We hold guarding contracts for campuses and public squares, and night rounds on foot are hard to staff.
We want a wheeled security patrol robot, 120 a year, which we will run and repair ourselves.

1. It patrols for 8 hours at 1 m/s on one charge, and reaches an alarm at 1.5 m/s.
2. It drives on paving, over 30 mm sills, and onto 1 in 10 ramps straight from the flat.
3. It turns round on a path 1.7 m wide. At most it is 1,400 mm long, 850 mm wide and 1,500 mm high.
4. It weighs 100 kg, for our older lifts.
5. Its supply is 48 V and delivers 1,800 W.
6. It enters our docks nose first. Their two sprung contacts are 86 mm apart and 110 mm above the ground, and give up to 20 A. An infrared beacon marks the middle. Away from the dock, the robot's contacts must be dead.
7. It records ahead and behind, and has one camera, at least 1.1 m up, that can be pointed all round and upward.
8. Passers-by can read messages on it, hear it and speak to it.
9. Anyone can stop it by hand, without software in between. It stops when it touches someone in reverse. Without power it stays put on a ramp, yet a guard can release it and push it away.
10. It stands outdoors in rain and spray. We do not wash it with jets.
11. Our workshops have hand tools and a vehicle lift. Fuses must be reached without taking the body off, and tyres, battery and drives changed there.
12. It is a middle-priced machine, and repairs matter as much as the purchase price.
13. The maker will be a builder of small electric vehicles, with machining, welding, sheet metal and assembly in house, and suppliers for castings, forgings, extrusions, composites, plastics, rubber, coatings and electronics.

**Design reasoning**

**What paving, sills and turning ask of a wheel**

1. **Loads.** My mass list comes to about 115 kg, more than the 100 kg asked, so I size with 115. Each wheel carries 115 × 9.81 / 4 = 282 N. A 1 in 10 ramp asks 115 × 9.81 × 0.0995 × 0.185 / 4 = 5.2 N m of each. On a 30 mm sill the load's lever is √(185² − 155²) = 101 mm, so 28 N m. Turning on the spot governs: I estimate 43 N m for some seconds on the two wheels of the loaded diagonal, and 51 N m on the roughest paving. A kerb at 1 m/s gives about 1.7 kN, also an estimate.

2. **Four driven wheels, steered by skidding.** Steered front wheels on a 520 mm wheelbase, at 35° of lock, turn at 520 / tan 35° = 743 mm. With half the body's width that is a circle of about 2.3 m, too wide for the path. Two driven wheels with castors turn on the spot, but a 200 mm castor at a 30 mm sill needs a push as large as its load. A driven 370 mm tyre climbs by its own torque. Turning about its middle, the robot sweeps at most 2 × √(620² + 386²) = 1,461 mm. The price is tyre wear and strong drives.

3. **The drive.** Each wheel has a 400 W motor of 1.27 N m and a 30:1 planetary reducer: 1.27 × 30 × 0.88 = 34 N m continuous and 67 N m peak. The reducer is rated at 44 N m, 70 peak. Spot turns therefore use the motor's short-time torque. At 3,000 rpm the wheel turns at 100 rpm, or 1.9 m/s.

4. **Skid loads stay off the reducer.** The axle runs in two 6205 bearings, 39 mm apart between centres, in their own housing. The reducer's key bears 51 N m / 8 mm = 6,375 N on 2.4 × 28 mm, or 95 MPa.

5. **Short swinging arms.** A rigid frame would stand on three wheels on uneven paving. Each wheel hangs on a 140 mm arm with 14.5 mm of travel each way to rubber buffers. The 10 N/mm spring acts at 121 mm from the pivot, so the wheel sees 10 × (120.7/140)² = 7.4 N/mm. The kerb load acts 109 mm outboard of the middle of the 10 mm arm plate and bends it with 185 N m, so the arm is of S355, with a gusset to its pivot tube. I expect it to begin to yield at about 3 kN.

**A head at speaking height on a low, heavy base**

6. **A steel frame carries the loads; the shells cover it and hold only light fittings.** Self-supporting shells would need thick laminates and would have to come off for repairs with their loads on them. The frame is 30 × 30 × 2 mm tube. The 12.2 kg battery hangs between the axles.

7. **One column carries the head.** A push of about 115 × 9.81 × 0.26 / 1.15 = 255 N at the crown tips the robot fore and aft. That puts 255 × 0.63 = 161 N m into the foot of the 60 × 3 mm column, or 22 MPa, so the robot tips long before the column yields. The cables climb inside it.

8. **Formed shells.** Injection moulds for shells of this size cannot be paid back by 120 robots a year. Vacuum forming in 3 mm ASA needs one plug for each shape, and asks for draft, round edges and routed openings.

**Seeing, speaking and being stopped**

9. **Face and turret.** The head carries a 15 inch screen, three cameras, a microphone and loudspeakers. A whole head that turned would take the screen away from the person it speaks to, so only a small turret pans. Its motor gives 0.7 × 3 × 0.9 = 1.9 N m at 70°/s. A turret of 1 kg at 50 mm radius, brought to speed in 0.1 s, asks about 0.03 N m; the rest is for wind and drag. The tilt servo is rated at 0.18 N m, and a ball of 0.3 kg lying 20 mm off its axis would ask 0.06. A slip ring carries the leads.

10. **Stopping without a computer.** Three stop buttons and a safety edge across the tail's full width act on a two-channel relay. It cuts the contactor, the drives' safe torque off lines and the brakes. The edge has a stroke of 50 mm; from 0.3 m/s, the fastest reverse, I expect to need 33. It runs on straight where the tail's corners round off, so a printed block behind each end fills the gap and passes the push to the shell. Each motor's 1 N m brake holds about 30 N m at the wheel. A key switch opens the brakes from a reserve battery, so a dead robot can be pushed.

11. **Docking.** Two brass contacts sit in an acetal block under the nose, and a diode keeps them dead. An infrared receiver in the sensor band finds the beacon.

**Leads that move, and rain**

12. Motor, brake and encoder leads drop through grommets and hang in slack bows to the arms. Foam closes the shells' seams, and lip seals close the wheel bearings. The turret's floor drains outside an upstand on the plinth. The computers' box is open at its sides for cooling, under a drip roof.

**Making 120 a year**

- Frame: tube sawn to length, plates laser cut, all welded and coated.
- Arms: laser cut and welded, with pivot tubes turned.
- Trays, decks and pan: aluminium sheet, laser cut; the computers' tray and lid, the head's deck and the turret's plate are also bent.
- Axles, hubs, housings: turned. The hubs' keyways are broached; the one in the axle's blind bore is slotted, and ends in a relief groove.
- Rims: cast in A356 with 1.2 to 2° of draft, then turned.
- Wheel tubs: formed in ABS.
- Drive covers: moulded in ABS, 480 a year. The lead slot's edges lean 3.5°, so that core and cavity shut along them without a slide.
- Cleats, pods, the blocks behind the safety edge and the turret's outer pieces: printed in PA12, with no tools.
- Bought: motors, reducers, brakes, encoders, controllers, dampers, tyres, battery, computers, screen and sensors.

**Assembly and repair**

1. Weld and coat the frame; hang the arms with their drives; fit axles and dampers.
2. Fit contacts, electronics shelf, top plate and column.
3. Fit tubs and hubs, then flanks, nose and tail.
4. Fit the head's lower half and deck, pan drive, face, roof and turret.
5. Close the neck and the hatch; fit battery, belly pan and wheels.

The tail hatch, on four screws, opens on the main fuse, contactor and distribution block. A wheel comes off by four bolts, and its tyre by a ring with eight screws. The battery comes out downward after the belly pan, which needs the lift.

**Check against the brief**

1. Patrol time: to be tested. 1,440 Wh × 0.9 / 157 W = 8.25 h, with the 157 W an estimate and little margin: the scanner and its relay may together add only 5 W, since 1,296 / 162 = 8 h. Beyond that, or as the pack ages, 8 h needs a larger pack, still to be sized. Speed: met, 1.5 m/s, to which the controllers hold the drives.
2. Paving, sills and ramps: the torque is enough, at most 51 N m against 67 at peak; the clearance is to be tested. The contact block is lowest, 71 mm up at ride height and about 38 with front and rear arms at opposite buffers. It then clears a ramp of about 7°; 1 in 10 is 5.7°. A blow that also squeezes the buffers can make it touch, so the lower edges of block and carrier must rise toward that of the contacts, 95 mm up.
3. Turning and size: met; 1,461 mm swept of 1,700, and 1,240 × 772 × 1,334 mm of 1,400 × 850 × 1,500.
4. Mass: missed, about 115 kg, to be weighed. Frame and column must become aluminium: at equal thickness their 26 kg or so of steel would lose two thirds, 17 kg, but the frame may need thicker walls and the column a thicker foot, so their strength and saving are to be worked out; can the older lifts take whatever stays above 100 kg?
5. Supply: 1,800 / 48 = 37.5 A, within the 50 A fuse, 63 A isolator and 100 A contactor. The pack's discharge limit is to be confirmed.
6. Docking: the contacts match the dock at ride height, 2 × 43 = 86 mm apart and 110 mm up, and the diode keeps them dead elsewhere. The dock's 20 A is the charge port's full rating, so its heating is to be tested; finding the dock is to be tested.
7. Cameras: met for view; one in the face looks ahead, one in the tail behind, and the turret's axis is 1,281 mm up, with ±180° of pan and tilt from 15° down to 90° up. Storage for the recordings is to be specified.
8. Screen and speech: provided; legibility and loudness to be tested.
9. Hold: met, 30 N m of brake at each wheel against 5.2 on the ramp. Release: provided; the push it takes through the gearboxes is to be measured. Stop by hand: provided from all sides. From the front, the nearer of the buttons on the head's roof and back lies 0.96 m behind the nose, out of easy reach, so the third sits under the screen, 0.37 m behind the nose and 0.71 m up. Touch in reverse: provided over the robot's full width of 772 mm, where an edge of 540 mm on the flat of the tail would leave (772 − 540) / 2 = 116 mm bare at each corner; at the edge's very ends the stop is to be tested.
10. Rain and spray: to be tested.
11. Repairs: met for the main fuses, tyres and battery, the battery on the lift. Changing a drive is to be tested: the left and right drive covers stand only 10 mm apart, so it must leave downward with its arm, and the way there past tub and shells has to be worked out.
12. Cost: not costed; purchase and repairs are to be priced before release.
13. Maker: met; frame, sheet and turned parts suit its own shops, castings and plastics its suppliers.

A trade-off I accept: at the motors' full 1.9 m/s a kerb would load the arm with 1.7 × 1.9 = 3.2 kN, past its 3 kN, so the motor controllers are set to 1.5 m/s at most: 1.7 × 1.5 = 2.6 kN. Load and strength are both estimates, so the arm has still to be calculated and load-tested. One I do not accept: the nose has no bumper and relies on its range sensors. A safety-rated outdoor scanner must replace the lidar, in a taller slot than the present 48 mm, and stop the robot through a relay of its own, which resets itself once the way is clear, at some cost in patrol time. Its field has to be worked out from the braking distance, and for the dock.

**Bare nose, 15 kg too heavy**

The scanner with its relay, the aluminium frame and column, and the raised lower edges of contact block and carrier are not in the model below yet. They hold up its release.

design.py (build123d, millimetres) builds the pieces and their assembly, and ends with product, the parts list, where each made piece names the folder of its shop programs. Its other words: bodies: what moves as one, the first standing still; joins: how the copies of a body hold; joints: a tree, each at 0 in the pose drawn; stops: copies that meet at the end of a range; loops: pins that close a linkage; couples: gears, screws, belts and cables; rolls: how it runs on the floor; springs: their two ends; cables: drawn only; order: each copy with the way it comes from, and how far; show: about six seconds of the product at work; along: threaded on before the wire is fixed; yearly: how many are made in a year; spec: the ratings, loads, sizes and flows of such a product; drives: what moves each axis; tools: tool points with their payload. Part 1 of 6:

FILE: design.py
"""Wheeled security patrol robot. X forward, Y left, Z up; the origin is on the ground midway between the wheels."""

import math
from bisect import bisect
from functools import cache
from itertools import accumulate

from build123d import *


# ---- Wheels
AXLE_X, TRACK, TYRE_D, TYRE_W = 260, 640, 370, 100
AXLE_Z = TYRE_D / 2

# ---- Base shell
WALL, SEAM, BOND = 3, 1, 0.15  # formed wall, gap between shells, line of adhesive
TAPER, DRAFT = 1.6, 3  # degrees: of the base's sides toward nose and tail, and of the other shells at their seams
DECK_Z, DECK_R, SKIRT_Z, NOSE_SKIRT_Z, FLANGE_Y, FLANK_FLANGE_Y, TAIL_FLANGE_Y, TRIM_Y = 518, 9, 95, 112, 176, 191, 224, 196
BODY = [  # height, tail, nose, half width, length of the rear and of the front corner, fullness, sweep of the nose
    (80, -558, 618, 384, 115, 190, 3.7, 0.2),
    (150, -561, 620, 384, 118, 190, 3.7, 0.2),
    (215, -562, 617, 384, 122, 195, 3.7, 0.2),
    (270, -560, 603, 384, 132, 203, 3.6, 0.19),
    (320, -554, 578, 384, 150, 222, 3.4, 0.17),
    (368, -544, 528, 383, 178, 246, 3.1, 0.14),
    (418, -527, 447, 373, 212, 262, 2.9, 0.11),
    (452, -510, 388, 349, 230, 255, 2.9, 0.09),
    (484, -488, 327, 311, 238, 240, 3.1, 0.06),
    (506, -468, 284, 275, 240, 235, 3.2, 0.04),
    (526, -447, 243, 240, 238, 230, 3.3, 0.02)]
ARCH_R, LIP_Y, LIP_W, LIP_R, LIP_DEEP, LIP_DRAFT, LIP_CROWN, CREASE_R = 218, 386, 17, 13, 84, 9, 5, 10
FLARE, FLARE_W, VALLEY, VALLEY_W = 26, 55, 30, 85  # the swell round each arch, and the hollow between the two
CHEEK_Y, CHEEK_W, CHEEK_TOP, CHEEK_DEEP = 306, 26, 370, 11
FRONT_SEAM, REAR_SEAM = [(135, 512), (295, 390)], [(-397, 512), (-325, 376)]  # x, z: from the deck down into the arch
SEAM_R = 10.5  # the router's corner in the flank's front edge
MOUTH_X, MOUTH_Z, MOUTH_R, MOUTH_FLARE, MOUTH_EDGE_R = 565, 241, 24, 8, 12
NOTCH_Z, NOTCH_TOP, NOTCH_FOOT = 141, 222, 286
BADGE_Z, BADGE_D = 300, 46
BAND, BAND_R = [(448, 0), (421, 172), (372, 262), (295, 284), (312, 0)], (200, 300, 60, 34, 900)  # corners of its left half, and their radii
BAND_FOOT, BAND_CROWN, BAND_ARC, BAND_BOW = 406, (250, 501), 435, 1200
PORT_Z, PORT_Y, PORT_D, BAND_SCREW_X = 437, (140, 228), 19, 359
DOCK_WINDOWS = [(427, 8), (435, 5), (443, 8)]
SHELL_SCREW_Y, SHELL_SCREW_Z = 281, 151
PANEL_X = -545  # flat switch panel in the tail
SWITCHES_AT, ISOLATOR_AT, SOCKET_AT, REAR_CAMERA_AT, FAN_AT, REAR_PORT_AT = (175, 290), (-85, 285), (85, 285), (0, 320), (110, 180), (235, 215)  # y, z on it
# The robot reverses at 0.3 m/s at most: the edge trips after 10 mm and the brakes take 23 more, of a stroke of 50.
# Squeezed flat it still stands 25 off the panel; tow eyes, handle, buttons and socket stand 15 at most.
EDGE, EDGE_Z, EDGE_LEAD_Y, EDGE_SCREW_Y = (2 * LIP_Y, 30, 75), 118, -30, (90, 250)  # safety edge across it, as wide as the robot
EDGE_BLOCK = (318, 376, 28)  # behind each of its ends: from y to y, and how deep at most
WELL, WELL_R, WELL_DEEP, WELL_FLANGE = 76, 6, 20, (12, 2)  # recess for the isolator's handle
SHELL_GAP, SEAM_PROFILE = 2, (20, 3)  # between a flank and the nose or tail; the sponge T in it: width of its back, thickness of its stem
HATCH, HATCH_Z, HATCH_R, HATCH_LAP, HATCH_SCREW_Y, HATCH_SCREW_Z = (320, 108), 438, 20, (25, 15), 173, (402, 478)  # service opening over it, seen from behind
HATCH_DEEP, HATCH_TAPE = 135, (5, 2)  # the well nuts let its tape be squeezed by a quarter
FAN_SIZE, FAN_PITCH, FAN_BORE, FAN_T, FILTER_T, ISOLATOR_PITCH, PANEL_HOLE, LEAD_HOLE = 80, 71.5, 76, 25, 3, 48, 22.3, 12

# ---- Neck
NECK = [
    (510, -460, 267, 260, 262, 262, 3.3, 0),
    (530, -427, 230, 228, 255, 255, 3.2, 0),
    (552, -390, 195, 203, 250, 250, 3.1, 0),
    (578, -357, 169, 185, 245, 245, 3, 0),
    (605, -336, 152, 174, 240, 240, 3, 0),
    (660, -314, 137, 163, 224, 224, 3, 0),
    (760, -298, 127, 156, 211, 211, 3, 0)]
NECK_TOP, NECK_TOP_FALL = (-78, 668), 16  # x, z, degrees: it ends just under the head, so that its halves come off with the head in place
NECK_LIP, NECK_LIP_LAP = (35, 1.5), 13
NECK_LAND = 1  # the foot ends in an upright edge this high, not in a feather edge
NECK_SCREW_Z, NECK_SIDE_X, NECK_FRONT_Y, NECK_STRAP = 533, -137, (23, 162), (40, 590)

# ---- Head
FACE_X, SEAM_Z, LEAN, SEAM_RISE, FACE_CROWN = 203, 895, 7.5, 5, 18
HEAD = [  # station, crown, chin, half width, fullness above and below the seam
    (211, 1120, 666, 261, 2.25, 3.4),
    (197, 1128, 650, 266, 2.25, 3.4),
    (170, 1138, 629, 270, 2.28, 3.3),
    (120, 1149, 611, 272, 2.3, 3.1),
    (40, 1156, 606, 271, 2.3, 2.9),
    (-70, 1154, 620, 266, 2.3, 2.7),
    (-190, 1139, 670, 252, 2.3, 2.55),
    (-300, 1111, 742, 230, 2.4, 2.4),
    (-390, 1075, 812, 194, 2.5, 2.2),
    (-455, 1038, 874, 140, 2.55, 2.05),
    (-494, 1002, 920, 72, 2.4, 2),
    (-508, 966, 949, 11, 2, 2)]
LEAN_FADES = (40, -390)  # between these stations the sections swing square to the seam
FACE = [(223, 1104, 689, 229, 2.25, 3.4), (221, 1110, 680, 240, 2.25, 3.4), (218, 1116, 671, 251, 2.25, 3.4), (211, 1121, 663, 260, 2.25, 3.4),
        (202, 1125, 657, 264, 2.25, 3.4), (186, 1128, 653, 268, 2.25, 3.4)]
VISOR = [(250, 1136, 690, 256, 2.85, 3.4), (197, 1142, 650, 266, 2.65, 3.4), (170, 1145, 629, 270, 2.52, 3.3), (120, 1150, 611, 272, 2.36, 3.1), *HEAD[4:7]]
VISOR_TIP, VISOR_RAKE, VISOR_FRONT = (186, 932), 31, 198
SIDE_PANEL = [(-8, 1046), (-240, 1026), (-384, 992), (-400, 945), (-366, 876), (-230, 796), (-20, 733), (36, 830), (40, 930)]  # corners of the raised pad on each side
SIDE_PANEL_R, SIDE_PANEL_HIGH, SIDE_PANEL_RAMP = (36, 500, 42, 50, 90, 600, 66, 110, 160), 4.5, 20  # its edge is eased so that the sheet follows it
NECK_HOLE, NECK_HOLE_SLOPE = (641, -309, 154, 169, 228, 228, 3, 0), 0.24  # the opening round the neck, which rises to the rear
SCREEN_W, SCREEN_H, SCREEN_V = 302, 246, -30  # heights on the face count from the seam
LENS_V, LENS_D, EYE_Y, EYE, EYE_TAPER = 149, 46, 118, (26, 27), 8
MIC_V, MIC = 211, (58, 11)
HEAD_SCREWS, ROOF_SCREW = [(107, 883), (-451, 919)], (-451, 975)  # x, z
TURRET_X, PLINTH_Z, STUB_X, STUB_Z = -167, 1180, -435, 1171
ROOF_HOLE, ROOF_HOLE_X = (256, 116), -152  # under the plinth
SPEAKER_AT, RADIO_AT = (-335, 62), (-200, 85)
ROOF_STOP, REAR_STOP, STOP_POD_D, STOP_HOLE = (-339, 1128), (-478, 860), 44, 32  # x, z of the stop buttons, behind the plinth and on the back of the head
FACE_STOP_V = -188  # height on the face of the third one, under the screen

# ---- Frame
TUBE, TUBE_WALL, TUBE_R, PLATE, BRACKET = 30, 2, 3, 6, 3
SILL_X, SILL_Y, SILL_Z, WAIST_Z, TOP_Z = 470, 235, 94, 276, 496
POST_X, PIVOT_X, LEG_Y, TOP_REAR, BEARER_Y = 400, 120, FLANK_FLANGE_Y, -330, 200
CROSS_HOLE_Y, PACK_BOLT_X, TUB_SCREW_X, TUB_SCREW_Z, VENT = 140, 70, 100, 130, 4
SIDE_Y, FLOOR_X = SILL_Y + TUBE / 2, (SILL_X - TUBE / 2, PIVOT_X, -PIVOT_X, TUBE / 2 - SILL_X)
WAIST_X = (POST_X, PIVOT_X, -PIVOT_X, -POST_X)
RIVET_NUTS = {5: (7, 10, 1, 12, 5.5), 6: (9, 13, 1.5, 14, 6.5)}  # hole, head, its height, length under it, thread
SEAT_T, STAY_T, STAY_L, STAY_W, WELL_NUT, FLANK_STAY_Y, FLANK_STAY_Z = 8, 6, 125, 24, (10, 14, 1.5, 14), 335, 100
PAN_T, PAN_Z = 2, SILL_Z - TUBE / 2 - RIVET_NUTS[5][2]
TOP_PLATE = [(182, 0), (182, 120), (100, 212), (-320, 212), (-432, 95), (-432, 0)]
TOP_PLATE_Z = TOP_Z + TUBE / 2 + RIVET_NUTS[5][2]
BEND_R, PAINT = {2: 2.5, 3: 4, 4: 5, 6: 6}, 0.04
TUB_T, TUB_R, TUB_DEEP, TUB_DRAFT, TUB_ROOM, TUB_HEM = 2, 211, 106, 4, 6, 117  # the slot in the tub clears the bearing housing with either buffer squeezed
GUARD_D, GUARD_T, GUARD_GAP = 175, 3, 1  # it rides with the axle, and covers the tub's hole over the whole travel
TOW_EYE, TOW_EYE_HOLE, TOW_EYE_Y, TOW_EYE_Z = (90, 40), 20, 120, 84

# ---- Charging contacts
CARRIER_X, CARRIER_W, CARRIER_Z, CARRIER_T, CARRIER_SCREW_Y = 548, 368, (75, 139), 3, 158
BLOCK, BLOCK_Z, BLOCK_SCREW_Z, BLOCK_BOSS = (41, 148, 58), 71, 102, (24, 5)
CONTACT_Y, CONTACT_Z, CONTACT_D, CONTACT_H, CONTACT_SPIGOT = 43, 110, 30, 19, (12, BLOCK[0] + BLOCK_BOSS[1])
GROUND_SENSOR, GROUND_WINDOW, GROUND_Y, GROUND_SCREW_PITCH = (34, 48, 18), (28, 24), 117, 38

# ---- Suspension. Stations along an axle count from the middle of the robot.
ARM_L, ARM_Y, ARM_T, ARM_BOSS_R, EYE_BOSS_R = AXLE_X - PIVOT_X, 206, 10, 20, 13
# A kerb gives one wheel 1.7 kN at 1 m/s; with its gusset the arm of S355 begins to yield at about 3 kN.
GUSSET, GUSSET_TOE, GUSSET_NOTCH = (78, 40), 3, 6  # along the arm and along the pivot tube; its blunt ends; room for the tube's weld
PIN_D, PIN_L, PIVOT_D, BUSH = 12, 120, 25, (14, 15, 20, 1)  # bush: outside, length, flange, its thickness
SLEEVE_D, SHIM = 18, (PIN_D, 18, 1)  # the shim is picked from 0.1 to 2 thick, to leave 0.4 of end play
PIVOT_L = PIN_L - TUBE - 2 * BUSH[3] - SHIM[2] - 0.4
PIVOT_Y = SILL_Y - (PIN_L - SHIM[2]) / 2
LOWER_EYE, UPPER_EYE, EYE_D, EYE_W = (225, 250), (170, 405), 10, 16  # x, z
DAMPER_L, SPRING_SEAT, SPRING_D, SPRING_WIRE, SPRING_COILS = math.dist(LOWER_EYE, UPPER_EYE), 29, 36, 4, 8
DAMPER_OPEN, DAMPER_STROKE = 185, 50  # from eye to eye the arm asks for 152 to 177 between its buffers, and 142 to 183 with them squeezed
BUFFER, BUFFER_STUD = (20, 30), 18
BUMP_SQUEEZE, REBOUND_SQUEEZE = 12, 7  # at 900 and 370 N; a drop from a 40 mm step squeezes the upper buffer by 11
SPRING_RATE, SPRING_FREE = 10, 128  # N/mm; fitted it is 106 long and carries a quarter of the sprung weight, and it still presses with the damper fully out

# ---- Wheel drive
FACE_SQUARE, PILOT_D, PILOT_H, BOLT_CIRCLE, SHAFT_D, SHAFT_L = 60, 50, 3, 70, 14, 30  # 60 mm servo flange
# A turn on the spot loads one diagonal: on dry asphalt these two wheels need 43 N m for some seconds, and 51 on the roughest paving.
OUTPUT_D, OUTPUT_L, OUTPUT_KEY = 16, 37, (5, 28, 10)  # the reducer's shaft; its key, DIN 6885 B: wide, long, top from the axis. It bears 95 MPa at 51 N m
REDUCER_L, RATIO, MOTOR_L, MOTOR_NM, MOTOR_RPM, EFFICIENCY = 72, 30, 80, 1.27, 3000, 0.88
BRAKE_D, BRAKE_L, BRAKE_CIRCLE, TAIL_SHAFT, ENCODER_D, ENCODER_L, ENCODER_PITCH, COVER_L = 56, 29, 48, 8, 38, 16, 46, 49
COVER_WALL, COVER_GAP, COVER_DRAFT, COVER_SLOT, COVER_SLOT_L, LEAD_Z = 2, SEAM, 1, 9, 44, (17, 38)  # the leads of brake and encoder leave that far behind the motor
COVER_R, LEAD_SLIT = BRAKE_D / 2 + 1.3 + COVER_WALL, 0.2
SHUT_OFF = 3.5  # degrees: the slot's edges lean so far, since core and cavity shut along them
REDUCER_Y, HOUSING_Y = ARM_Y - REDUCER_L, ARM_Y + ARM_T
BRAKE_Y = REDUCER_Y - MOTOR_L
BEARINGS = {6205: (25, 52, 15, 33.6), 6805: (25, 37, 7, 28.8), 6803: (17, 26, 5, 19.9)}  # bore, outside, width, inner ring
HOUSING_D, HOUSING_L, HOUSING_FLANGE, HOUSING_BORE, SPIGOT_H = 60, 96, (84, 6), 42, 4
O_RING_CORD = 4  # between the spigot and the reducer's pilot; thick enough to take up the tolerance of the arm's rolled plate
HOUSING_SCREW_TURN = 20  # from the level, so that their heads stay clear of the squeezed buffers
INNER_Y, SPACER_L, CIRCLIP = HOUSING_Y + 30, 24, (55, 2, 2.15)  # DIN 472: groove, ring, groove's width
OUTER_Y = INNER_Y + BEARINGS[6205][2] + SPACER_L
HUB_Y = OUTER_Y + BEARINGS[6205][2]
SEAL, SEAL_Y, COLLAR_D, SEAT_D, AXLE_THREAD, AXLE_END = (35, 7), HUB_Y + 4, 31, 24, 16, 359
HUB_SLEEVE, HUB_FLANGE, HUB_L, WHEEL_PILOT, WHEEL_CIRCLE = 17, (100, 12), 33, 42, 80
AXLE_WASHER, BLOCK_WASHER, COLUMN_WASHER = (17, 35, 5), (6.4, 12, 1.6), (8.4, 16, 1.6)  # bore, outside, thickness
KEY, KEY_DEEP, KEY_Z = (8, 7, 25), 4, 14  # DIN 6885
TRAVEL = AXLE_Z - HOUSING_D / 2 - (SILL_Z + TUBE / 2 + RIVET_NUTS[6][2] + BUFFER[1])
SWING = round(math.degrees(math.asin(TRAVEL / ARM_L)), 2)

# ---- Rim, 9 inch; heights count from the middle of the tyre
RIM_D, RIM_W, RIM_LIP, BARREL_R, RIM_PARTING, RIM_DRAFT = 258, 80, 6, 107, 24, 2
BEAD_D, BEAD_TAPER, RIM_BASE_D = 227.8, 5, 227  # ETRTO diameter code 9; the beads slide over the flat base
VALVE_D, VALVE_SLOT, INNER_TUBE_T, FLAP_T = 8, 10, 1.5, 2
VALVE_PLATE, VALVE_PLATE_T, VALVE_PLATE_Z = (32, 56, 6), 1, -4.5  # round the rim, across it, corner; it bridges the slot under the flap
PAD_D, PAD_Z, BOSS_D, BOSS_Z, SPOKE_Z = 104, HUB_Y + HUB_SLEEVE + HUB_FLANGE[1] - TRACK / 2, 58, 36, 43
SPOKES, SPOKE = 8, ([(24, 0.5), (70, 3), (114, 10)], [(114, -10), (70, -6.5), (24, -7.5)])  # its two edges
BOLT_TURN, VALVE_TURN, VALVE_Z, RING_CIRCLE, WHEEL_TURN = 16, 67.5, 8, 208, {1: 182, -1: 202}
GROOVES, SIPES = (10, 26), 36

# ---- Electrics
PACK = (184, 360, 149)  # it hangs under the waist, and comes out downward once the belly pan is off
PACK_TOP = WAIST_Z - TUBE / 2 - RIVET_NUTS[6][2]
PACK_Z = PACK_TOP - PACK[2]
SHELF, SHELF_T, SHELF_Z = (2 * POST_X + TUBE, 320), 3, WAIST_Z + TUBE / 2 + RIVET_NUTS[5][2]
CONTROLLER_AT, SHELF_UNIT_X, SHELF_GROMMET_AT, RELAY_AT, DIODE_AT = (268, 108), (218, 282, 348), (168, 36), (-373, 88), (362, 100)
BOX, BOX_T, MOUNT, MOUNT_AT, BOX_GROMMET_AT = (260, 250, 126), 2, (15, 15), (95, 112), (48, 82)
BOX_Z = SHELF_Z + SHELF_T + MOUNT[1]
SAFETY_BOARD, SAFETY_BOARD_AT, TURRET_BOARD, TURRET_BOARD_AT, BOARD_T, BOARD_R, BOARD_HOLE_IN, STANDOFF_L = (130, 90), (-58, -55), (70, 90), (-196, 0), 1.6, 3, 4.5, 8
LIDAR_AT, PLUG, SONAR_L, PANEL_UNIT_L, LOUVRE_T = (580, 0, 220), (11, 11, 8), 22, 45, 4

# ---- Column and head frame
COLUMN_X, COLUMN_D, COLUMN_WALL, COLUMN_BORE, FOOT, FOOT_PITCH, CAPITAL, CAPITAL_PITCH = -90, 60, 3, 50, 160, 120, 110, 84
FOOT_Z, HEAD_DECK_Z, DECK_T, HEAD_T, PAN_PLATE_Z = TOP_PLATE_Z + WALL, 869, 4, 3, 1085
FOAM = 1.5  # sealing tape, squeezed by a third to the width of a seam
HEAD_DECK, DECK_RIB = [(130, 255), (84, 255), (-10, 134), (-372, 112), (-402, 70), (-402, 0)], 40  # its long edges fold up as ribs
PAN_PLATE = [(30, 76), (-266, 76), (-266, 0)]
PILLAR_D, PILLAR_X, PILLAR_Y, SPEAKER_PITCH, SPEAKER_CUT = 16, (-252, -5), 62, 53, 61
SCREEN_PLATE, SCREEN_PLATE_W = [(220, 0), (220, 40), (175, 142), (105, 200), (-150, 200), (-150, 0)], -25  # up and across the face; its front, from the face's root
MONITOR, VESA, POST_AT, DECK_BOLTS, ROOF_BOLTS = (326, 264), 100, ((186, 88), (186, -132)), (185, 0), (35, 176)
LUG_SCREWS, YOKE_SCREWS = [(96, 240), (118, 240)], [(-390, 18), (-390, -18), (-325, 18), (-325, -18)]

# ---- Turret
PLINTH, PLINTH_R, PLINTH_X, PLINTH_DRAFT, PLINTH_WALL, PLINTH_SCREW, SADDLE_Y = (300, 150), 50, -155, 5, 2, (-40, 1162), 52
STUB_D, STUB_DRAFT = 88, 4
PAN_POSE, FOOT_D, BALL_R, BALL_Z, BALL_Y, CHEEK = 35, 112, 53, 1281, 28, (29, 35)
YOKE_Z, PLINTH_HOLE = 1190, 56  # the turret's floor, and the hole under it, which the spindle's head passes as the roof comes off
SPINDLE_Z, SPINDLE_FLANGE, SPINDLE_BORE, GEAR_BORE = 1205, (44, 14), 10, 20
SOCKET_D, SOCKET_LIP, SOCKET_SCREW_TURNS, SOCKET_SCREW_DROP, SOCKET_SCREW_SEAT, SOCKET_THREAD = 54, 4, (45, 135), 6, 8, 10  # two screws from the turret's left side hold it on that head
PAN_HOUSING, PAN_HOUSING_CIRCLE, DOWEL, PAN_MOTOR_BOSS = (54, 84), 45.5, (3, 8), 12
DOWEL_SLOT = (4.4, 3.2)  # the dowel beside the pinion sets the gears' centres; the other only clocks the housing, in this slot
HOME_R, HOME_GAP, MAGNET, HOME_SENSOR = 25, 1.5, (4, 2), (5, 34)  # the magnet is over the sensor when the camera looks ahead
MODULE, GEAR_TEETH, PINION_TEETH, GEAR_W, GEAR_DROP, PAN_MOTOR_RPM, PAN_MOTOR_NM, PAN_SHAFT_OFFSET = 1, 60, 20, 8, 6.5, 35, 0.7, 7
CHEEK_SCREWS, CHEEK_FOOT, LIP_FRONT, LIP_REAR = [(0, 33), (28, 0), (-28, 0), (28, -38), (-28, -38)], -48, -44, -26  # from the ball's centre
TURRET_WINDOW, PIVOT_PITCH, OUTPUT_PITCH, SERVO_EARS, LID_CIRCLE = 43, 13, 6, (20.5, -28.5), 74
DUCT, DUCT_ROOM, DUCT_WALL, RISER_Y, DRAIN_D, DRAIN_CIRCLE, DRIP_RING = (13, 24), 66, 2, -44, 8, 88, (64, 6)
PAN_Z0 = PAN_PLATE_Z + HEAD_T
PINION_X = TURRET_X - MODULE * (GEAR_TEETH + PINION_TEETH) / 2


# ================================================================ Helpers

UP, DOWN = (Align.CENTER, Align.CENTER, Align.MIN), (Align.CENTER, Align.CENTER, Align.MAX)
SIDES = (1, -1)


def on(point, way=(0, 0, 1), x=None):
    """A place whose z axis points the given way."""
    return Plane(point, x_dir=x, z_dir=way).location


def rectangle(a, b, at=(0, 0)):
    """The four corners of a pattern a by b."""
    return [(at[0] + i * a / 2, at[1] + j * b / 2) for i in SIDES for j in SIDES]


def circle(pitch_d, count, first=0):
    return [(pitch_d / 2 * math.cos(a), pitch_d / 2 * math.sin(a)) for a in (math.radians(first + 360 * k / count) for k in range(count))]


def turned(profile):
    """The half section through (radius, z) points, to revolve about Z."""
    with BuildSketch(Plane.XZ) as half:
        Polygon(*profile, align=None)
    return half.sketch


def rods(places, d, length, proud=0):
    """Round bars that start proud above each place and run down its axis: holes to subtract, or bosses to add."""
    return [place * Solid.make_cylinder(d / 2, length + proud, Plane.XY.offset(-length)) for place in places]


def mirrored(piece, plane=Plane.XZ):
    with BuildPart() as twin:
        mirror(piece, about=plane)
    return twin.part


def own(piece, seat):
    """A piece that was cut in its place, about its own origin on the plane that it sits on."""
    with BuildPart() as local:
        add(seat.location.inverse() * piece)
    return local.part


def fair(rows, count):
    """Rows at even steps, on smooth curves through the given ones."""
    steps = [math.hypot(b[0] - a[0], max(abs(v - u) for u, v in zip(a[1:4], b[1:4]))) for a, b in zip(rows, rows[1:])]
    rates = [[(v - u) / h for u, v in zip(a, b)] for a, b, h in zip(rows, rows[1:], steps)]
    inner = [[(p * k + q * h) / (h + k) if p * q else 0 for p, q in zip(a, b)] for a, b, h, k in zip(rates, rates[1:], steps, steps[1:])]
    slopes = [[1.5 * r - s / 2 for r, s in zip(rates[0], inner[0])], *inner, [1.5 * r - s / 2 for r, s in zip(rates[-1], inner[-1])]]
    run, out = [0, *accumulate(steps)], []
    for i in range(count):
        s = run[-1] * i / (count - 1)
        k = min(bisect(run, s), len(steps)) - 1
        h, t = steps[k], (s - run[k]) / steps[k]
        out.append([(1 + 2 * t) * (1 - t) ** 2 * a + t * (1 - t) ** 2 * h * p + t * t * (3 - 2 * t) * b + t * t * (t - 1) * h * q
                    for a, b, p, q in zip(rows[k], rows[k + 1], slopes[k], slopes[k + 1])])
    return out


def quarter(fullness):
    """A quarter of a unit oval: 2 is an ellipse, 4 nearly square."""
    for k in range(121):
        c, s = abs(math.cos(k * math.pi / 240)), math.sin(k * math.pi / 240)
        r = (c ** fullness + s ** fullness) ** (-1 / fullness)
        yield c * r, s * r


def spaced(line, count):
    run, out = [0, *accumulate(math.dist(a, b) for a, b in zip(line, line[1:]))], []
    for i in range(count + 1):
        s = run[-1] * i / count
        k = min(bisect(run, s), len(line) - 1) - 1
        out.append(tuple(a + (b - a) * (s - run[k]) / (run[k + 1] - run[k]) for a, b in zip(line[k], line[k + 1])))
    return out


def ease(t):
    t = min(max(t, 0), 1)
    return t * t * (3 - 2 * t)


def whole(half):
    """A left half outline, closed by its mirror image."""
    return [*half, *((p[0], -p[1], *p[2:]) for p in half[-2:0:-1])]


def patches(ring, span):
    """A smooth closed curve through the points, as edges of span points each."""
    count = len(ring)
    ways = [((ring[(i + 1) % count] - ring[i - 1]) * 8 - ring[(i + 2) % count] + ring[i - 2]) / 12 for i in range(count)]
    runs = [[i % count for i in range(first, first + span + 1)] for first in range(span // 2, count, span)]
    return [Edge.make_spline([ring[i] for i in run], [ways[run[0]], ways[run[-1]]], parameters=list(range(span + 1)), scale=False) for run in runs]


def skin(halves, wall=0, span=14):
    """A smooth symmetric solid, lofted through half outlines in patches of span points; with a wall, the room inside it."""
    rings, wires = [[Vector(p) for p in whole(half)] for half in halves], []
    count = len(rings[0])
    for k, ring in enumerate(rings):
        if wall:
            before, after = rings[max(k - 1, 0)], rings[min(k + 1, len(rings) - 1)]
            normals = [(ring[(i + 1) % count] - ring[i - 1]).cross(after[i] - before[i]).normalized() for i in range(count)]
            if k in (0, len(rings) - 1):  # the ends stay flat
                axis = (ring[count // 2] - ring[0]).cross(ring[3 * count // 4] - ring[count // 4]).normalized()
                rise = sum(n.dot(axis) for n in normals) / count
                normals = [n + axis * (rise - n.dot(axis)) for n in normals]
            ring = [p - n * wall for p, n in zip(ring, normals)]
        wires.append(Wire(patches(ring, span)))
    return Solid.make_loft(wires)


def slope(degrees):
    return math.tan(math.radians(degrees))


def away(distance, soft):
    """How far a point lies from a centre line, rounded off near that line."""
    return math.hypot(distance, soft) - soft


def plan(row, count, draft=0):
    """Half the outline of base or neck at one height, from nose to tail."""
    z, tail, nose, half, back, front, fullness, sweep = row
    ahead = [(nose - front * (1 - c) - (sweep * away(half * s, 40) + slope(draft) * away(half * s, 10)) * c, half * s, z) for c, s in quarter(fullness)]
    behind = [(tail + back * (1 - c) + slope(draft) * away(half * s, 10) * c, half * s, z) for c, s in quarter(fullness)]
    return spaced(ahead + behind[-2::-1], count)


def station(row, count=35):
    """Half the outline of the head, from crown to chin: in front it leans as the face does, and it is widest at the seam."""
    x, crown, chin, half, above, below = row
    seam = SEAM_Z + (FACE_X - x) * slope(SEAM_RISE)
    line = [(s, (crown - seam) * c) for c, s in quarter(above)] + [(s, (chin - seam) * c) for c, s in quarter(below)][-2::-1]
    lean = LEAN - (LEAN + SEAM_RISE) * ease((LEAN_FADES[0] - x) / (LEAN_FADES[0] - LEAN_FADES[1]))
    return [(x - h * slope(lean), y, seam + h) for y, h in spaced([((half - slope(DRAFT) * away(h, 10)) * s, h) for s, h in line], count)]


def spot(solid, start, way):
    """The place where a line from outside first meets a skin: its z is the outward normal, its x is level."""
    point, normal = min(solid.find_intersection_points(Axis(start, way)), key=lambda hit: (hit[0] - Vector(start)).length)
    return Plane(point, x_dir=Vector(0, 0, 1).cross(normal), z_dir=normal).location


def both(place):
    """A place on the left, and its twin on the right."""
    p, n = Plane(place).origin, Plane(place).z_dir
    twin = Vector(n.X, -n.Y, n.Z)
    return [place, on((p.X, -p.Y, p.Z), twin, Vector(0, 0, 1).cross(twin))]


# ================================================================ Skins

def leaning(origin, degrees):
    """A plane that faces forward and leans back; its x runs to the robot's left."""
    return Plane(origin, x_dir=(0, 1, 0), z_dir=(1, 0, slope(degrees)))


def rising(origin, degrees):
    """A plane that faces up and rises toward the nose."""
    return Plane(origin, x_dir=(1, 0, slope(degrees)), z_dir=(-slope(degrees), 0, 1))


FACE_PLANE, SEAM_PLANE = leaning((FACE_X, 0, SEAM_Z), LEAN), rising((FACE_X, 0, SEAM_Z), -SEAM_RISE)
UNDER_SEAM = SEAM_PLANE.reverse()
FRONT = FACE_PLANE.offset(FACE_CROWN)  # the flat of the face
VISOR_ROOT = leaning((VISOR_TIP[0], 0, VISOR_TIP[1]), VISOR_RAKE)
NOSE_HEM, TAIL_HEM = rising((AXLE_X + ARCH_R, 0, NOSE_SKIRT_Z), TAPER), rising((-AXLE_X - ARCH_R, 0, SKIRT_Z), -TAPER)
BAND_PLANE = rising((BAND[0][0], 0, BAND_FOOT), TAPER)
NECK_PLANE = rising((NECK_TOP[0], 0, NECK_TOP[1]), -NECK_TOP_FALL)
HATCH_PLANE = Plane((PANEL_X - 15, 0, HATCH_Z), x_dir=(0, -1, 0), z_dir=-TAIL_HEM.x_dir)


def rear(y, z):
    """A place on the switch panel, facing out, with its y upward."""
    return on((PANEL_X, y, z), (-1, 0, 0), (0, -1, 0))


def sculpted(point, valley):
    """Moves a point of the plain body into the swell round the arches, the hollow between them and the scoop in each cheek."""
    x, y, z = point
    rise, lip = max(z - AXLE_Z, 0), ARCH_R + LIP_W
    if x > AXLE_X:
        x -= CHEEK_DEEP * ease(1.3 - abs(y - CHEEK_Y) / CHEEK_W) * ease((CHEEK_TOP - z) / 16) * ease((z - AXLE_Z) / 130)
    beyond = math.hypot(max(abs(x) - AXLE_X, 0), rise) - lip
    y += FLARE * math.tanh((BODY[0][3] - y) / FLARE) * ease(1 - beyond / FLARE_W) * ease((y - 290) / 60)
    if valley:
        y -= VALLEY * ease((math.hypot(abs(x) - AXLE_X, rise) - lip) / VALLEY_W) * ease((190 - abs(x)) / 150) * ease((DECK_Z - z) / 110)
    return x, y * (1 - slope(TAPER) * away(x, 80) / BODY[0][3]), z


@cache
def body_skin(wall=0, valley=True):
    return skin([[sculpted(p, valley) for p in plan(row, 130)] for row in fair(BODY, 44)], wall, 26)


@cache
def neck_skin(wall=0):
    return skin([plan(row, 35, DRAFT) for row in fair(NECK, 20)], wall)


@cache
def head_skin(wall=0):
    return skin([station(row) for row in fair(HEAD, 36)], wall)


@cache
def face_skin(wall=0):
    with BuildPart() as face:
        add(skin([station(row) for row in fair(FACE, 12)], wall))
        split(bisect_by=FRONT.offset(-wall), keep=Keep.BOTTOM)
    return face.part


@cache
def visor_skin(wall=0):
    return skin([station(row) for row in fair(VISOR, 20)], wall - WALL - BOND)


def arch_lip(wall, plug):
    """The raised lip round the front left arch. On a plug the scrap within it is crowned for draft, and the nose's plug draws it straight back."""
    r, face = ARCH_R + LIP_W - wall / math.cos(math.radians(LIP_DRAFT)), LIP_Y - wall
    top = [(0, face), (r - LIP_R * slope(LIP_DRAFT), face), (r + (LIP_DEEP - LIP_R) * slope(LIP_DRAFT), face - LIP_DEEP), (0, face - LIP_DEEP)]
    flat = top[1][0] - (LIP_R - wall) * slope(45 - LIP_DRAFT / 2)
    with BuildSketch(Plane((AXLE_X, 0, AXLE_Z), x_dir=(-1, 0, 0), z_dir=(0, 0, -1))) as section:
        Polygon(*top, align=None)
        fillet(section.vertices().sort_by_distance(top[1])[0], LIP_R - wall)
        if plug:
            Polygon((0, face), (flat, face), *((x, face + 0.7 * flat * slope(LIP_CROWN)) for x in (0.3 * flat, 0)), align=None)
    with BuildPart() as lip:
        revolve(section.sketch, Axis((AXLE_X, 0, AXLE_Z), (0, 1, 0)), 90)
        extrude(section.sketch, amount=AXLE_Z - BODY[0][0] + 10)
        if plug > 0:
            extrude(lip.faces().group_by(Axis.X)[-1], amount=AXLE_X - 60, dir=(1, slope(TAPER), 0))
        mirror(about=Plane.YZ.offset(AXLE_X), mode=Mode.REPLACE if plug > 0 else Mode.ADD)
    return lip.part


def mouth(wall):
    """The side view of the slot in which the lidar sweeps."""
    r, a, long = MOUTH_R + wall, math.radians(MOUTH_FLARE), 90
    x, h = MOUTH_X - r * math.sin(a), r * math.cos(a)
    with BuildSketch(Plane.XZ) as slot:
        with BuildLine():
            ThreePointArc((x, MOUTH_Z + h), (MOUTH_X - r, MOUTH_Z), (x, MOUTH_Z - h))
            Polyline((x, MOUTH_Z - h), (x + long, MOUTH_Z - h - long * math.tan(a)), (x + long, MOUTH_Z + h + long * math.tan(a)), (x, MOUTH_Z + h))
        make_face()
    return slot.sketch


def creases(solid):
    """The edges where the lips rise from the lofted skin."""
    lofted = {edge for face in solid.faces().filter_by(GeomType.BSPLINE) for edge in face.edges()}
    return [edge for face in solid.faces() if face.geom_type != GeomType.BSPLINE and abs(face.center().Y) > LIP_Y - LIP_DEEP and face.center().Z > SKIRT_Z for edge in face.edges() if edge in lofted]


@cache
def hull(wall=0, plug=0):
    """The base as one solid; with a wall, the room inside it. plug: 1 or -1 for the shape over which the nose or the tail is drawn."""
    lips = [arch_lip(wall, plug)]
    for plane in (Plane.XZ, Plane.YZ)[:1 if plug > 0 else 2]:
        lips += [mirrored(lip, plane) for lip in lips]
    with BuildPart() as base:
        add([body_skin(wall, plug <= 0), *lips])
        with Locations((80 if plug > 0 else PANEL_X + wall, 0, BODY[0][0] + 1)):
            Box(1400, 900, DECK_Z - wall - BODY[0][0] - 1, align=(Align.MIN, Align.CENTER, Align.MIN), mode=Mode.INTERSECT)
        fillet(creases(base.part), CREASE_R + wall)
        fillet([edge for edge in base.faces().sort_by(Axis.Z)[-1].edges() if edge.geom_type == GeomType.BSPLINE], DECK_R - wall)
        extrude(mouth(wall), amount=LIP_Y - 40, both=True, mode=Mode.SUBTRACT)
        fillet([edge for edge in base.edges(Select.NEW) if edge.geom_type == GeomType.BSPLINE and edge.center().X > MOUTH_X - 2 * MOUTH_R], MOUTH_EDGE_R - wall)
    return base.part


def end_trim(end):
    """What is cut from each side of the nose or tail: the arch, and all that lies beyond the seam."""
    (x0, z0), (x1, z1) = FRONT_SEAM if end > 0 else REAR_SEAM
    ridge = [(x0 + (x0 - x1) / 5, z0 + (z0 - z1) / 5)] if end > 0 else [(x0, z0 + 25), (x0, z0)]
    with BuildSketch(Plane.XZ) as trim:
        Polygon(*ridge, (x1, z1), (x1, 0), (0, 0), (0, ridge[0][1]), align=None)
        if end < 0:
            fillet(trim.vertices().sort_by_distance((x0, z0))[0], 12)
        with Locations((end * AXLE_X, AXLE_Z - ARCH_R / 2)):
            SlotCenterToCenter(ARCH_R, 2 * ARCH_R, rotation=90)
    return trim.sketch


def beside_seam(end, by):
    """The edge of the nose or tail in side view, from above the deck into the arch, moved that far toward the flank."""
    (x0, z0), (x1, z1) = FRONT_SEAM if end > 0 else REAR_SEAM
    lean, by = math.atan2(x1 - x0, z0 - z1), end * by
    return [(x0 - by, DECK_Z + 12), (x0 - by, z0 - by * math.tan(lean / 2)), (x1 - by / math.cos(lean), z1)]


def flank_view():
    with BuildSketch(Plane.XZ) as view:
        Polygon(*beside_seam(-1, SHELL_GAP), (-AXLE_X, SKIRT_Z), (AXLE_X, SKIRT_Z), *beside_seam(1, SHELL_GAP)[::-1], align=None)
        fillet(view.vertices().sort_by_distance(FRONT_SEAM[0])[0], SEAM_R)
        with Locations((AXLE_X, AXLE_Z - ARCH_R), (-AXLE_X, AXLE_Z - ARCH_R)):
            SlotCenterToCenter(2 * ARCH_R, 2 * ARCH_R, rotation=90, mode=Mode.SUBTRACT)
    return view.sketch


def band_outline(grow=0, rear=0):
    """The band's plan at its foot; rear draws the back edge forward."""
    with BuildSketch(BAND_PLANE) as outline:
        with BuildLine():
            FilletPolyline(*whole([(x - BAND[0][0] + rear * (k > 2) * (1 - y / 600), y) for k, (x, y) in enumerate(BAND)]), radius=(*BAND_R, *BAND_R[-2:0:-1]), close=True)
        make_face()
        if grow:
            offset(amount=grow)
    return outline.sketch


@cache
def band_skin(wall=0):
    """A cap whose top is bowed both ways."""
    x, z = BAND_CROWN
    start = Plane((x, 0, z - BAND_BOW), x_dir=(1, 0, 0), z_dir=(0, -1, -slope(20)))
    with BuildPart() as band:
        for high in (-20 - wall, 110):
            add(band_outline(-wall - high * slope(TAPER)).moved(Pos(BAND_PLANE.z_dir * high)))
        loft(ruled=True)
        with BuildSketch(start):
            with BuildLine():
                crown = CenterArc((0, BAND_BOW - BAND_ARC), BAND_ARC - wall, 55, 35)
                Polyline(crown @ 0, ((crown @ 0).X, BAND_BOW - 180), (0, BAND_BOW - 180), crown @ 1)
            make_face()
        revolve(axis=Axis(start.origin, (-1, 0, 0)), revolution_arc=40, mode=Mode.INTERSECT)
        fillet(band.faces().filter_by(GeomType.TORUS)[0].edges(), 2 * WALL - wall)
    return band.part


@cache
def side_pad_outline(count=90):
    """Points round the pad on the head's left side, each with the skin's normal and the way out of the pad."""
    with BuildLine(Plane.XZ) as line:
        FilletPolyline(*SIDE_PANEL, radius=SIDE_PANEL_R, close=True)
    places = [Plane(spot(head_skin(), line.wire().position_at((k + 2) % count / count) + Vector(0, 900, 0), (0, -1, 0))) for k in range(count)]
    middle = sum((p.origin for p in places), Vector()) / count
    across = [(places[(k + 1) % count].origin - places[k - 1].origin).cross(p.z_dir).normalized() for k, p in enumerate(places)]
    return [(p.origin, p.z_dir, way * math.copysign(1, way.dot(p.origin - middle))) for p, way in zip(places, across)]


@cache
def head_solid(wall=0):
    """The head with its two side pads; with a wall, the room inside it."""
    ramp = math.radians(SIDE_PANEL_RAMP)
    foot, top = ([p + normal * (high - wall) - out * (high / math.tan(ramp) + wall * math.tan(ramp / 2)) for p, normal, out in side_pad_outline()]
                 for high in (-2.5, SIDE_PANEL_HIGH + 2.5))
    rings = [[Vector(p.X, 90, p.Z) for p in foot], foot, top, [Vector(p.X, 300, p.Z) for p in top]]
    with BuildPart() as pad:
        add(Solid.make_loft([Wire(patches(ring, 15)) for ring in rings], ruled=True))
        add(head_skin(wall - SIDE_PANEL_HIGH), mode=Mode.INTERSECT)
    with BuildPart() as head:
        add([head_skin(wall), pad.part, mirrored(pad.part)])
    return head.part


# Places on the skins
NOSE_SCREWS = both(spot(body_skin(), (900, SHELL_SCREW_Y, SHELL_SCREW_Z), (-1, 0, 0)))
TAIL_SCREWS = [rear(side * 200, SHELL_SCREW_Z) for side in SIDES]
FLANK_PORTS = both(spot(body_skin(), (0, 900, PORT_Z), (0, -1, 0)))
REAR_PORTS = [rear(side * REAR_PORT_AT[0], REAR_PORT_AT[1]) for side in SIDES]
HATCH_SCREWS = [p for z in HATCH_SCREW_Z for p in both(spot(body_skin(), (-900, HATCH_SCREW_Y, z), (1, 0, 0)))]
STOP_PLACES = [Pos(ROOF_STOP[0], 0, ROOF_STOP[1]), on((REAR_STOP[0], 0, REAR_STOP[1]), (-1, 0, 0), (0, -1, 0))]
STOP_FEET = [spot(head_skin(), at.position, -Plane(at).z_dir).position for at in STOP_PLACES]
STOP_UNITS = [*STOP_PLACES, FRONT.location * Pos(0, FACE_STOP_V)]  # two on pods, one on the face
LIDAR_LEAD = on((MOUTH_X - MOUTH_R, 0, MOUTH_Z), (1, 0, 0))
BADGE_PLACE = spot(body_skin(), (900, 0, BADGE_Z), (-1, 0, 0))
BAND_PORTS = [p for y in PORT_Y for p in both(spot(band_skin(), (900, y, PORT_Z), (-1, 0, 0)))]
BAND_SCREW = spot(band_skin(), (BAND_SCREW_X, 0, 900), (0, 0, -1))
NECK_SIDE_SCREWS = both(spot(neck_skin(), (NECK_SIDE_X, 900, NECK_SCREW_Z), (0, -1, 0)))
NECK_FRONT_SCREWS = [p for y in NECK_FRONT_Y for p in both(spot(neck_skin(), (900, y, NECK_SCREW_Z), (-1, 0, 0)))]
NECK_REAR_SCREWS = both(spot(neck_skin(), (-900, 40, NECK_SCREW_Z), (1, 0, 0)))
NECK_STRAP_SCREWS = both(spot(neck_skin(), (900, *NECK_STRAP), (-1, 0, 0)))
NECK_SCREWS = NECK_SIDE_SCREWS + NECK_FRONT_SCREWS + NECK_REAR_SCREWS + NECK_STRAP_SCREWS
HEAD_SCREW_PLACES = [p for x, z in HEAD_SCREWS for p in both(spot(head_skin(), (x, 900, z), (0, -1, 0)))]
ROOF_SCREW_PLACES = both(spot(head_skin(), (ROOF_SCREW[0], 900, ROOF_SCREW[1]), (0, -1, 0)))
# Screws through the shells' top flanges, under the neck
NOSE_FLANGE_HOLES, TAIL_FLANGE_HOLES = [(160, 100), (160, -100)], [(-414, 75), (-414, -75)]
FLANK_FLANGE_HOLES = [(x, FLANK_FLANGE_Y) for x in (-290, -160, -114, 70)]


def on_deck(points, z=DECK_Z):
    return [Pos(x, y, z) for x, y in points]


# ================================================================ Formed shells

def skirt_notch():
    with BuildSketch(leaning((500, 0, -2), TAPER)) as notch:
        run = (NOTCH_FOOT - NOTCH_TOP) * 1.5
        Polygon((-NOTCH_TOP - run, NOTCH_Z - 1.5 * (NOTCH_Z - NOSE_SKIRT_Z)), (NOTCH_TOP + run, NOTCH_Z - 1.5 * (NOTCH_Z - NOSE_SKIRT_Z)), (NOTCH_TOP, NOTCH_Z), (-NOTCH_TOP, NOTCH_Z), align=None)
        fillet(notch.vertices().group_by(Axis.Y)[-1], 50)
    return notch.sketch


NOSE_HOLES = [(NOSE_SCREWS, 5.5), (on_deck(NOSE_FLANGE_HOLES), 5.5), ([LIDAR_LEAD], LEAD_HOLE)]


def drilled(holes):
    return [rod for places, d in holes for rod in rods(places, d, WALL + 4, 4)]


def band_opening():
    return band_outline(BOND - 12 * slope(TAPER), 2)


@cache
def make_nose():
    with BuildPart() as nose:
        with Locations(rising((FRONT_SEAM[0][0], 0, DECK_Z), TAPER).location * Pos(0, 0, 20)):
            Box(600, 800, 500, align=(Align.MIN, Align.CENTER, Align.MAX))
        split(bisect_by=NOSE_HEM)
        for side in SIDES:
            extrude(end_trim(1).moved(Pos(0, side * TRIM_Y)), amount=LIP_Y, dir=(0, side, 0), mode=Mode.SUBTRACT)
        add(hull(), mode=Mode.INTERSECT)
        add(hull(WALL), mode=Mode.SUBTRACT)
        extrude(skirt_notch(), amount=150, dir=NOSE_HEM.x_dir, mode=Mode.SUBTRACT)
        extrude(band_opening(), amount=110, dir=NOSE_HEM.z_dir, mode=Mode.SUBTRACT)
        add(drilled(NOSE_HOLES), mode=Mode.SUBTRACT)
    return own(nose.part, NOSE_HEM)


FAN_PLACES = [rear(side * FAN_AT[0], FAN_AT[1]) for side in SIDES]
RELEASE_PLACE, RESET_PLACE = (rear(side * SWITCHES_AT[0], SWITCHES_AT[1]) for side in SIDES)
PANEL_UNITS = [RELEASE_PLACE, RESET_PLACE, rear(*SOCKET_AT), rear(*REAR_CAMERA_AT)]
FAN_SCREWS = [at * Pos(p) for at in FAN_PLACES for p in rectangle(FAN_PITCH, FAN_PITCH)]
ISOLATOR_PLACE, ISOLATOR_HOLES = rear(*ISOLATOR_AT) * Pos(0, 0, -WELL_DEEP), rectangle(ISOLATOR_PITCH, ISOLATOR_PITCH)
EDGE_HOLES = [(side * y, 0) for y in EDGE_SCREW_Y for side in SIDES]
EDGE_SCREWS = [rear(0, EDGE_Z) * Pos(p) for p in EDGE_HOLES]
TAIL_HOLES = [(TAIL_SCREWS + EDGE_SCREWS + on_deck(TAIL_FLANGE_HOLES), 5.5), (FAN_SCREWS, 4.5), ([rear(EDGE_LEAD_Y, EDGE_Z)], LEAD_HOLE), (REAR_PORTS, PORT_D),
              (HATCH_SCREWS, WELL_NUT[0]), ([*PANEL_UNITS, *(at * Pos(p) for at in FAN_PLACES for p in circle(52, 6))], PANEL_HOLE)]


def tail_flange_trim():
    with BuildSketch(rising((REAR_SEAM[0][0], 0, DECK_Z + 5), -TAPER)) as trim:
        RectangleRounded(150, 2 * TAIL_FLANGE_Y, 9, align=(Align.MIN, Align.CENTER))
    return trim.sketch


def hatch_outline(grow=0):
    with BuildSketch(HATCH_PLANE) as outline:
        RectangleRounded(HATCH[0] + 2 * grow, HATCH[1] + 2 * grow, HATCH_R + grow)
    return outline.sketch


def well_outline(grow=0):
    with BuildSketch(mode=Mode.PRIVATE) as outline:
        RectangleRounded(WELL + 2 * grow, WELL + 2 * grow, WELL_R + grow)
    return outline.sketch


def well_opening():
    return Plane((PANEL_X, *ISOLATOR_AT), x_dir=HATCH_PLANE.x_dir, z_dir=HATCH_PLANE.z_dir) * well_outline(WALL + SEAM / 2)


@cache
def make_isolator_well():
    """Bonded into the tail, it keeps the handle behind the squeezed safety edge; its sill slopes outward."""
    lap, t = WELL_FLANGE
    with BuildPart() as well:
        extrude(well_outline(WALL + lap), amount=t)
        extrude(well_outline(WALL), amount=-WELL_DEEP - WALL)
        extrude(well_outline().moved(Pos(0, 0, t)), amount=-WELL_DEEP - t, taper=DRAFT, mode=Mode.SUBTRACT)
        add(rods(at_height(ISOLATOR_HOLES, -WELL_DEEP), CLEAR[4], WALL) + rods([Pos(0, 0, -WELL_DEEP)], LEAD_HOLE, WALL), mode=Mode.SUBTRACT)
    return well.part


@cache
def make_tail():
    with BuildPart() as tail:
        with Locations(TAIL_HEM.location * Pos(ARCH_R - 30, 0)):
            Box(400, 800, 500, align=(Align.MAX, Align.CENTER, Align.MIN))
        for side in SIDES:
            extrude(end_trim(-1).moved(Pos(0, side * TRIM_Y)), amount=LIP_Y, dir=(0, side, 0), mode=Mode.SUBTRACT)
        extrude(tail_flange_trim(), amount=40, dir=-TAIL_HEM.z_dir, mode=Mode.SUBTRACT)
        add(hull(), mode=Mode.INTERSECT)
        add(hull(WALL), mode=Mode.SUBTRACT)
        extrude(hatch_outline(), amount=-HATCH_DEEP, mode=Mode.SUBTRACT)
        extrude(well_opening(), amount=3 * WALL, both=True, mode=Mode.SUBTRACT)
        add(drilled(TAIL_HOLES), mode=Mode.SUBTRACT)
    return own(tail.part, TAIL_HEM)


@cache
def make_hatch():
    """It laps over the opening through which the fuses, the contactor and the lid of the box are reached."""
    with BuildPart() as hatch:
        with BuildSketch(HATCH_PLANE):
            Rectangle(*(size + 2 * lap for size, lap in zip(HATCH, HATCH_LAP)))
        extrude(amount=-HATCH_DEEP)
        add(body_skin(-WELL_NUT[2] - WALL), mode=Mode.INTERSECT)
        add(body_skin(-WELL_NUT[2]), mode=Mode.SUBTRACT)
        add(rods(HATCH_SCREWS, CLEAR[5], 1, 2 * WALL), mode=Mode.SUBTRACT)
    return hatch.part


@cache
def make_hatch_seal():
    wide, thick = HATCH_TAPE
    with BuildPart() as tape:
        extrude(hatch_outline(wide) - hatch_outline(), amount=HATCH_DEEP, dir=-HATCH_PLANE.z_dir)
        add(body_skin(-WELL_NUT[2]), mode=Mode.INTERSECT)
        add(body_skin(thick - WELL_NUT[2]), mode=Mode.SUBTRACT)
    return tape.part


def flank_holes(side):
    return [(on_deck([(x, side * y) for x, y in FLANK_FLANGE_HOLES]), 5.5), ([FLANK_PORTS[side < 0]], PORT_D)]

@cache
def make_left_flank():
    with BuildPart() as flank:
        extrude(flank_view().moved(Pos(0, FLANGE_Y, 0)), amount=LIP_Y, dir=(0, 1, 0))
        add(hull(), mode=Mode.INTERSECT)
        add(hull(WALL), mode=Mode.SUBTRACT)
        add(drilled(flank_holes(1)), mode=Mode.SUBTRACT)
    return flank.part


@cache
def make_right_flank():
    return mirrored(make_left_flank())


def seam_strip(end, wide):
    """The side view of a strip along the middle of the gap at the flank's front or rear edge, as far as the arch's lip."""
    near, far = (beside_seam(end, (SHELL_GAP + way * wide) / 2) for way in SIDES)
    with BuildSketch(Plane.XZ.offset(-(TRIM_Y if end > 0 else FLANGE_Y))) as strip:
        Polygon(*(near + far[::-1])[::end], align=None)
        if end > 0:
            fillet(strip.vertices().sort_by_distance(near[1])[0], SEAM_R + (wide - SHELL_GAP) / 2)
        with Locations((end * AXLE_X, AXLE_Z)):
            Circle(ARCH_R + LIP_W + CREASE_R + WALL, mode=Mode.SUBTRACT)
    return strip.sketch


@cache
def make_left_shell_seal(end):
    """Its back is stuck under the flank and laps under the nose or tail; its stem is squeezed by a third between them, and is drawn free. It ends outside the wheel tub."""
    back, stem = (seam_strip(end, wide) for wide in SEAM_PROFILE)
    with BuildPart(mode=Mode.PRIVATE) as shells:
        extrude(seam_strip(end, SEAM_PROFILE[0] + 2) - stem, amount=LIP_Y, dir=LEFT)
        add(hull(WALL), mode=Mode.SUBTRACT)
    with BuildPart() as seal:
        extrude(back, amount=LIP_Y, dir=LEFT)
        add(hull(), mode=Mode.INTERSECT)
        add(hull(WALL + FOAM), mode=Mode.SUBTRACT)
        add(shells.part, mode=Mode.SUBTRACT)
    return seal.part


@cache
def make_right_shell_seal(end):
    return mirrored(make_left_shell_seal(end))


DOCK_PLACE = spot(band_skin(), (900, 0, DOCK_WINDOWS[1][0]), (-1, 0, 0))
BAND_HOLES = [(BAND_PORTS, PORT_D), ([BAND_SCREW], 4), *(([DOCK_PLACE * Pos(0, z - DOCK_WINDOWS[1][0])], d) for z, d in DOCK_WINDOWS)]


@cache
def make_sensor_band():
    with BuildPart() as band:
        add(band_skin())
        add(band_skin(WALL), mode=Mode.SUBTRACT)
        split(bisect_by=BAND_PLANE.offset(2))
        add(drilled(BAND_HOLES), mode=Mode.SUBTRACT)
    return band.part


def neck_holes(side):
    return [(NECK_SCREWS[side < 0::2], 4)]


def neck_foot():
    """The plan of the neck's foot, on the deck."""
    return section(neck_skin(), Plane.XY.offset(DECK_Z + SEAM + NECK_LAND)).moved(Pos(0, 0, -SEAM - NECK_LAND))


@cache
def make_left_neck():
    with BuildPart() as neck:
        with Locations((0, SEAM, DECK_Z + SEAM)):
            Box(1000, 300, NECK[-1][0] - DECK_Z - 10, align=(Align.CENTER, Align.MIN, Align.MIN))
        split(bisect_by=NECK_PLANE, keep=Keep.BOTTOM)
        add(neck_skin(), mode=Mode.INTERSECT)
        add(neck_skin(WALL), mode=Mode.SUBTRACT)
        extrude(neck_foot(), amount=NECK[-1][0] - DECK_Z, dir=TOP, mode=Mode.INTERSECT)
        add(drilled(neck_holes(1)), mode=Mode.SUBTRACT)
    return neck.part


@cache
def make_right_neck():
    return mirrored(make_left_neck())


@cache
def make_left_neck_lip():
    """Stands up into the head and keeps driving rain out; it folds over as the half slides off."""
    wide, thick = NECK_LIP
    with BuildPart() as lip:
        with Locations(NECK_PLANE.location * Pos(0, SEAM + FOAM, -NECK_LIP_LAP)):
            Box(1000, 300, wide, align=(Align.CENTER, Align.MIN, Align.MIN))
        split(bisect_by=Plane.XY.offset(NECK_STRAP[1] + 9))  # trimmed over the strap
        add(neck_skin(WALL), mode=Mode.INTERSECT)
        add(neck_skin(WALL + thick), mode=Mode.SUBTRACT)
    return lip.part


@cache
def make_right_neck_lip():
    return mirrored(make_left_neck_lip())


@cache
def make_neck_seal(end):
    """Closes the seam between the halves in front or behind; drawn at its free thickness."""
    rims = [face for face in make_left_neck().faces().filter_by(Plane.XZ) if abs(face.center().Y - SEAM) < 0.01]
    with BuildPart() as tape:
        extrude(max(rims, key=lambda face: end * face.center().X).moved(Pos(0, FOAM - SEAM)), amount=2 * FOAM, dir=(0, -1, 0))
    return tape.part


@cache
def make_left_foot_seal():
    """Stuck under the neck's foot, and squeezed by a third on the deck; it meets its twin at both ends. Drawn at its free thickness."""
    with BuildPart() as tape:
        extrude(rim_on(make_left_neck(), Plane.XY.offset(DECK_Z + SEAM)).moved(Pos(0, -SEAM)), amount=FOAM, dir=(0, 0, -1))
    return tape.part


@cache
def make_right_foot_seal():
    return mirrored(make_left_foot_seal())


def head_half(side):
    with BuildPart() as half:
        with Locations(SEAM_PLANE.offset(side * SEAM / 2).location):
            Box(1600, 600, 400, align=UP if side > 0 else DOWN)
        split(bisect_by=FACE_PLANE.offset(-SEAM), keep=Keep.BOTTOM)
        add(head_solid(), mode=Mode.INTERSECT)
        add(head_solid(WALL), mode=Mode.SUBTRACT)
    return half.part
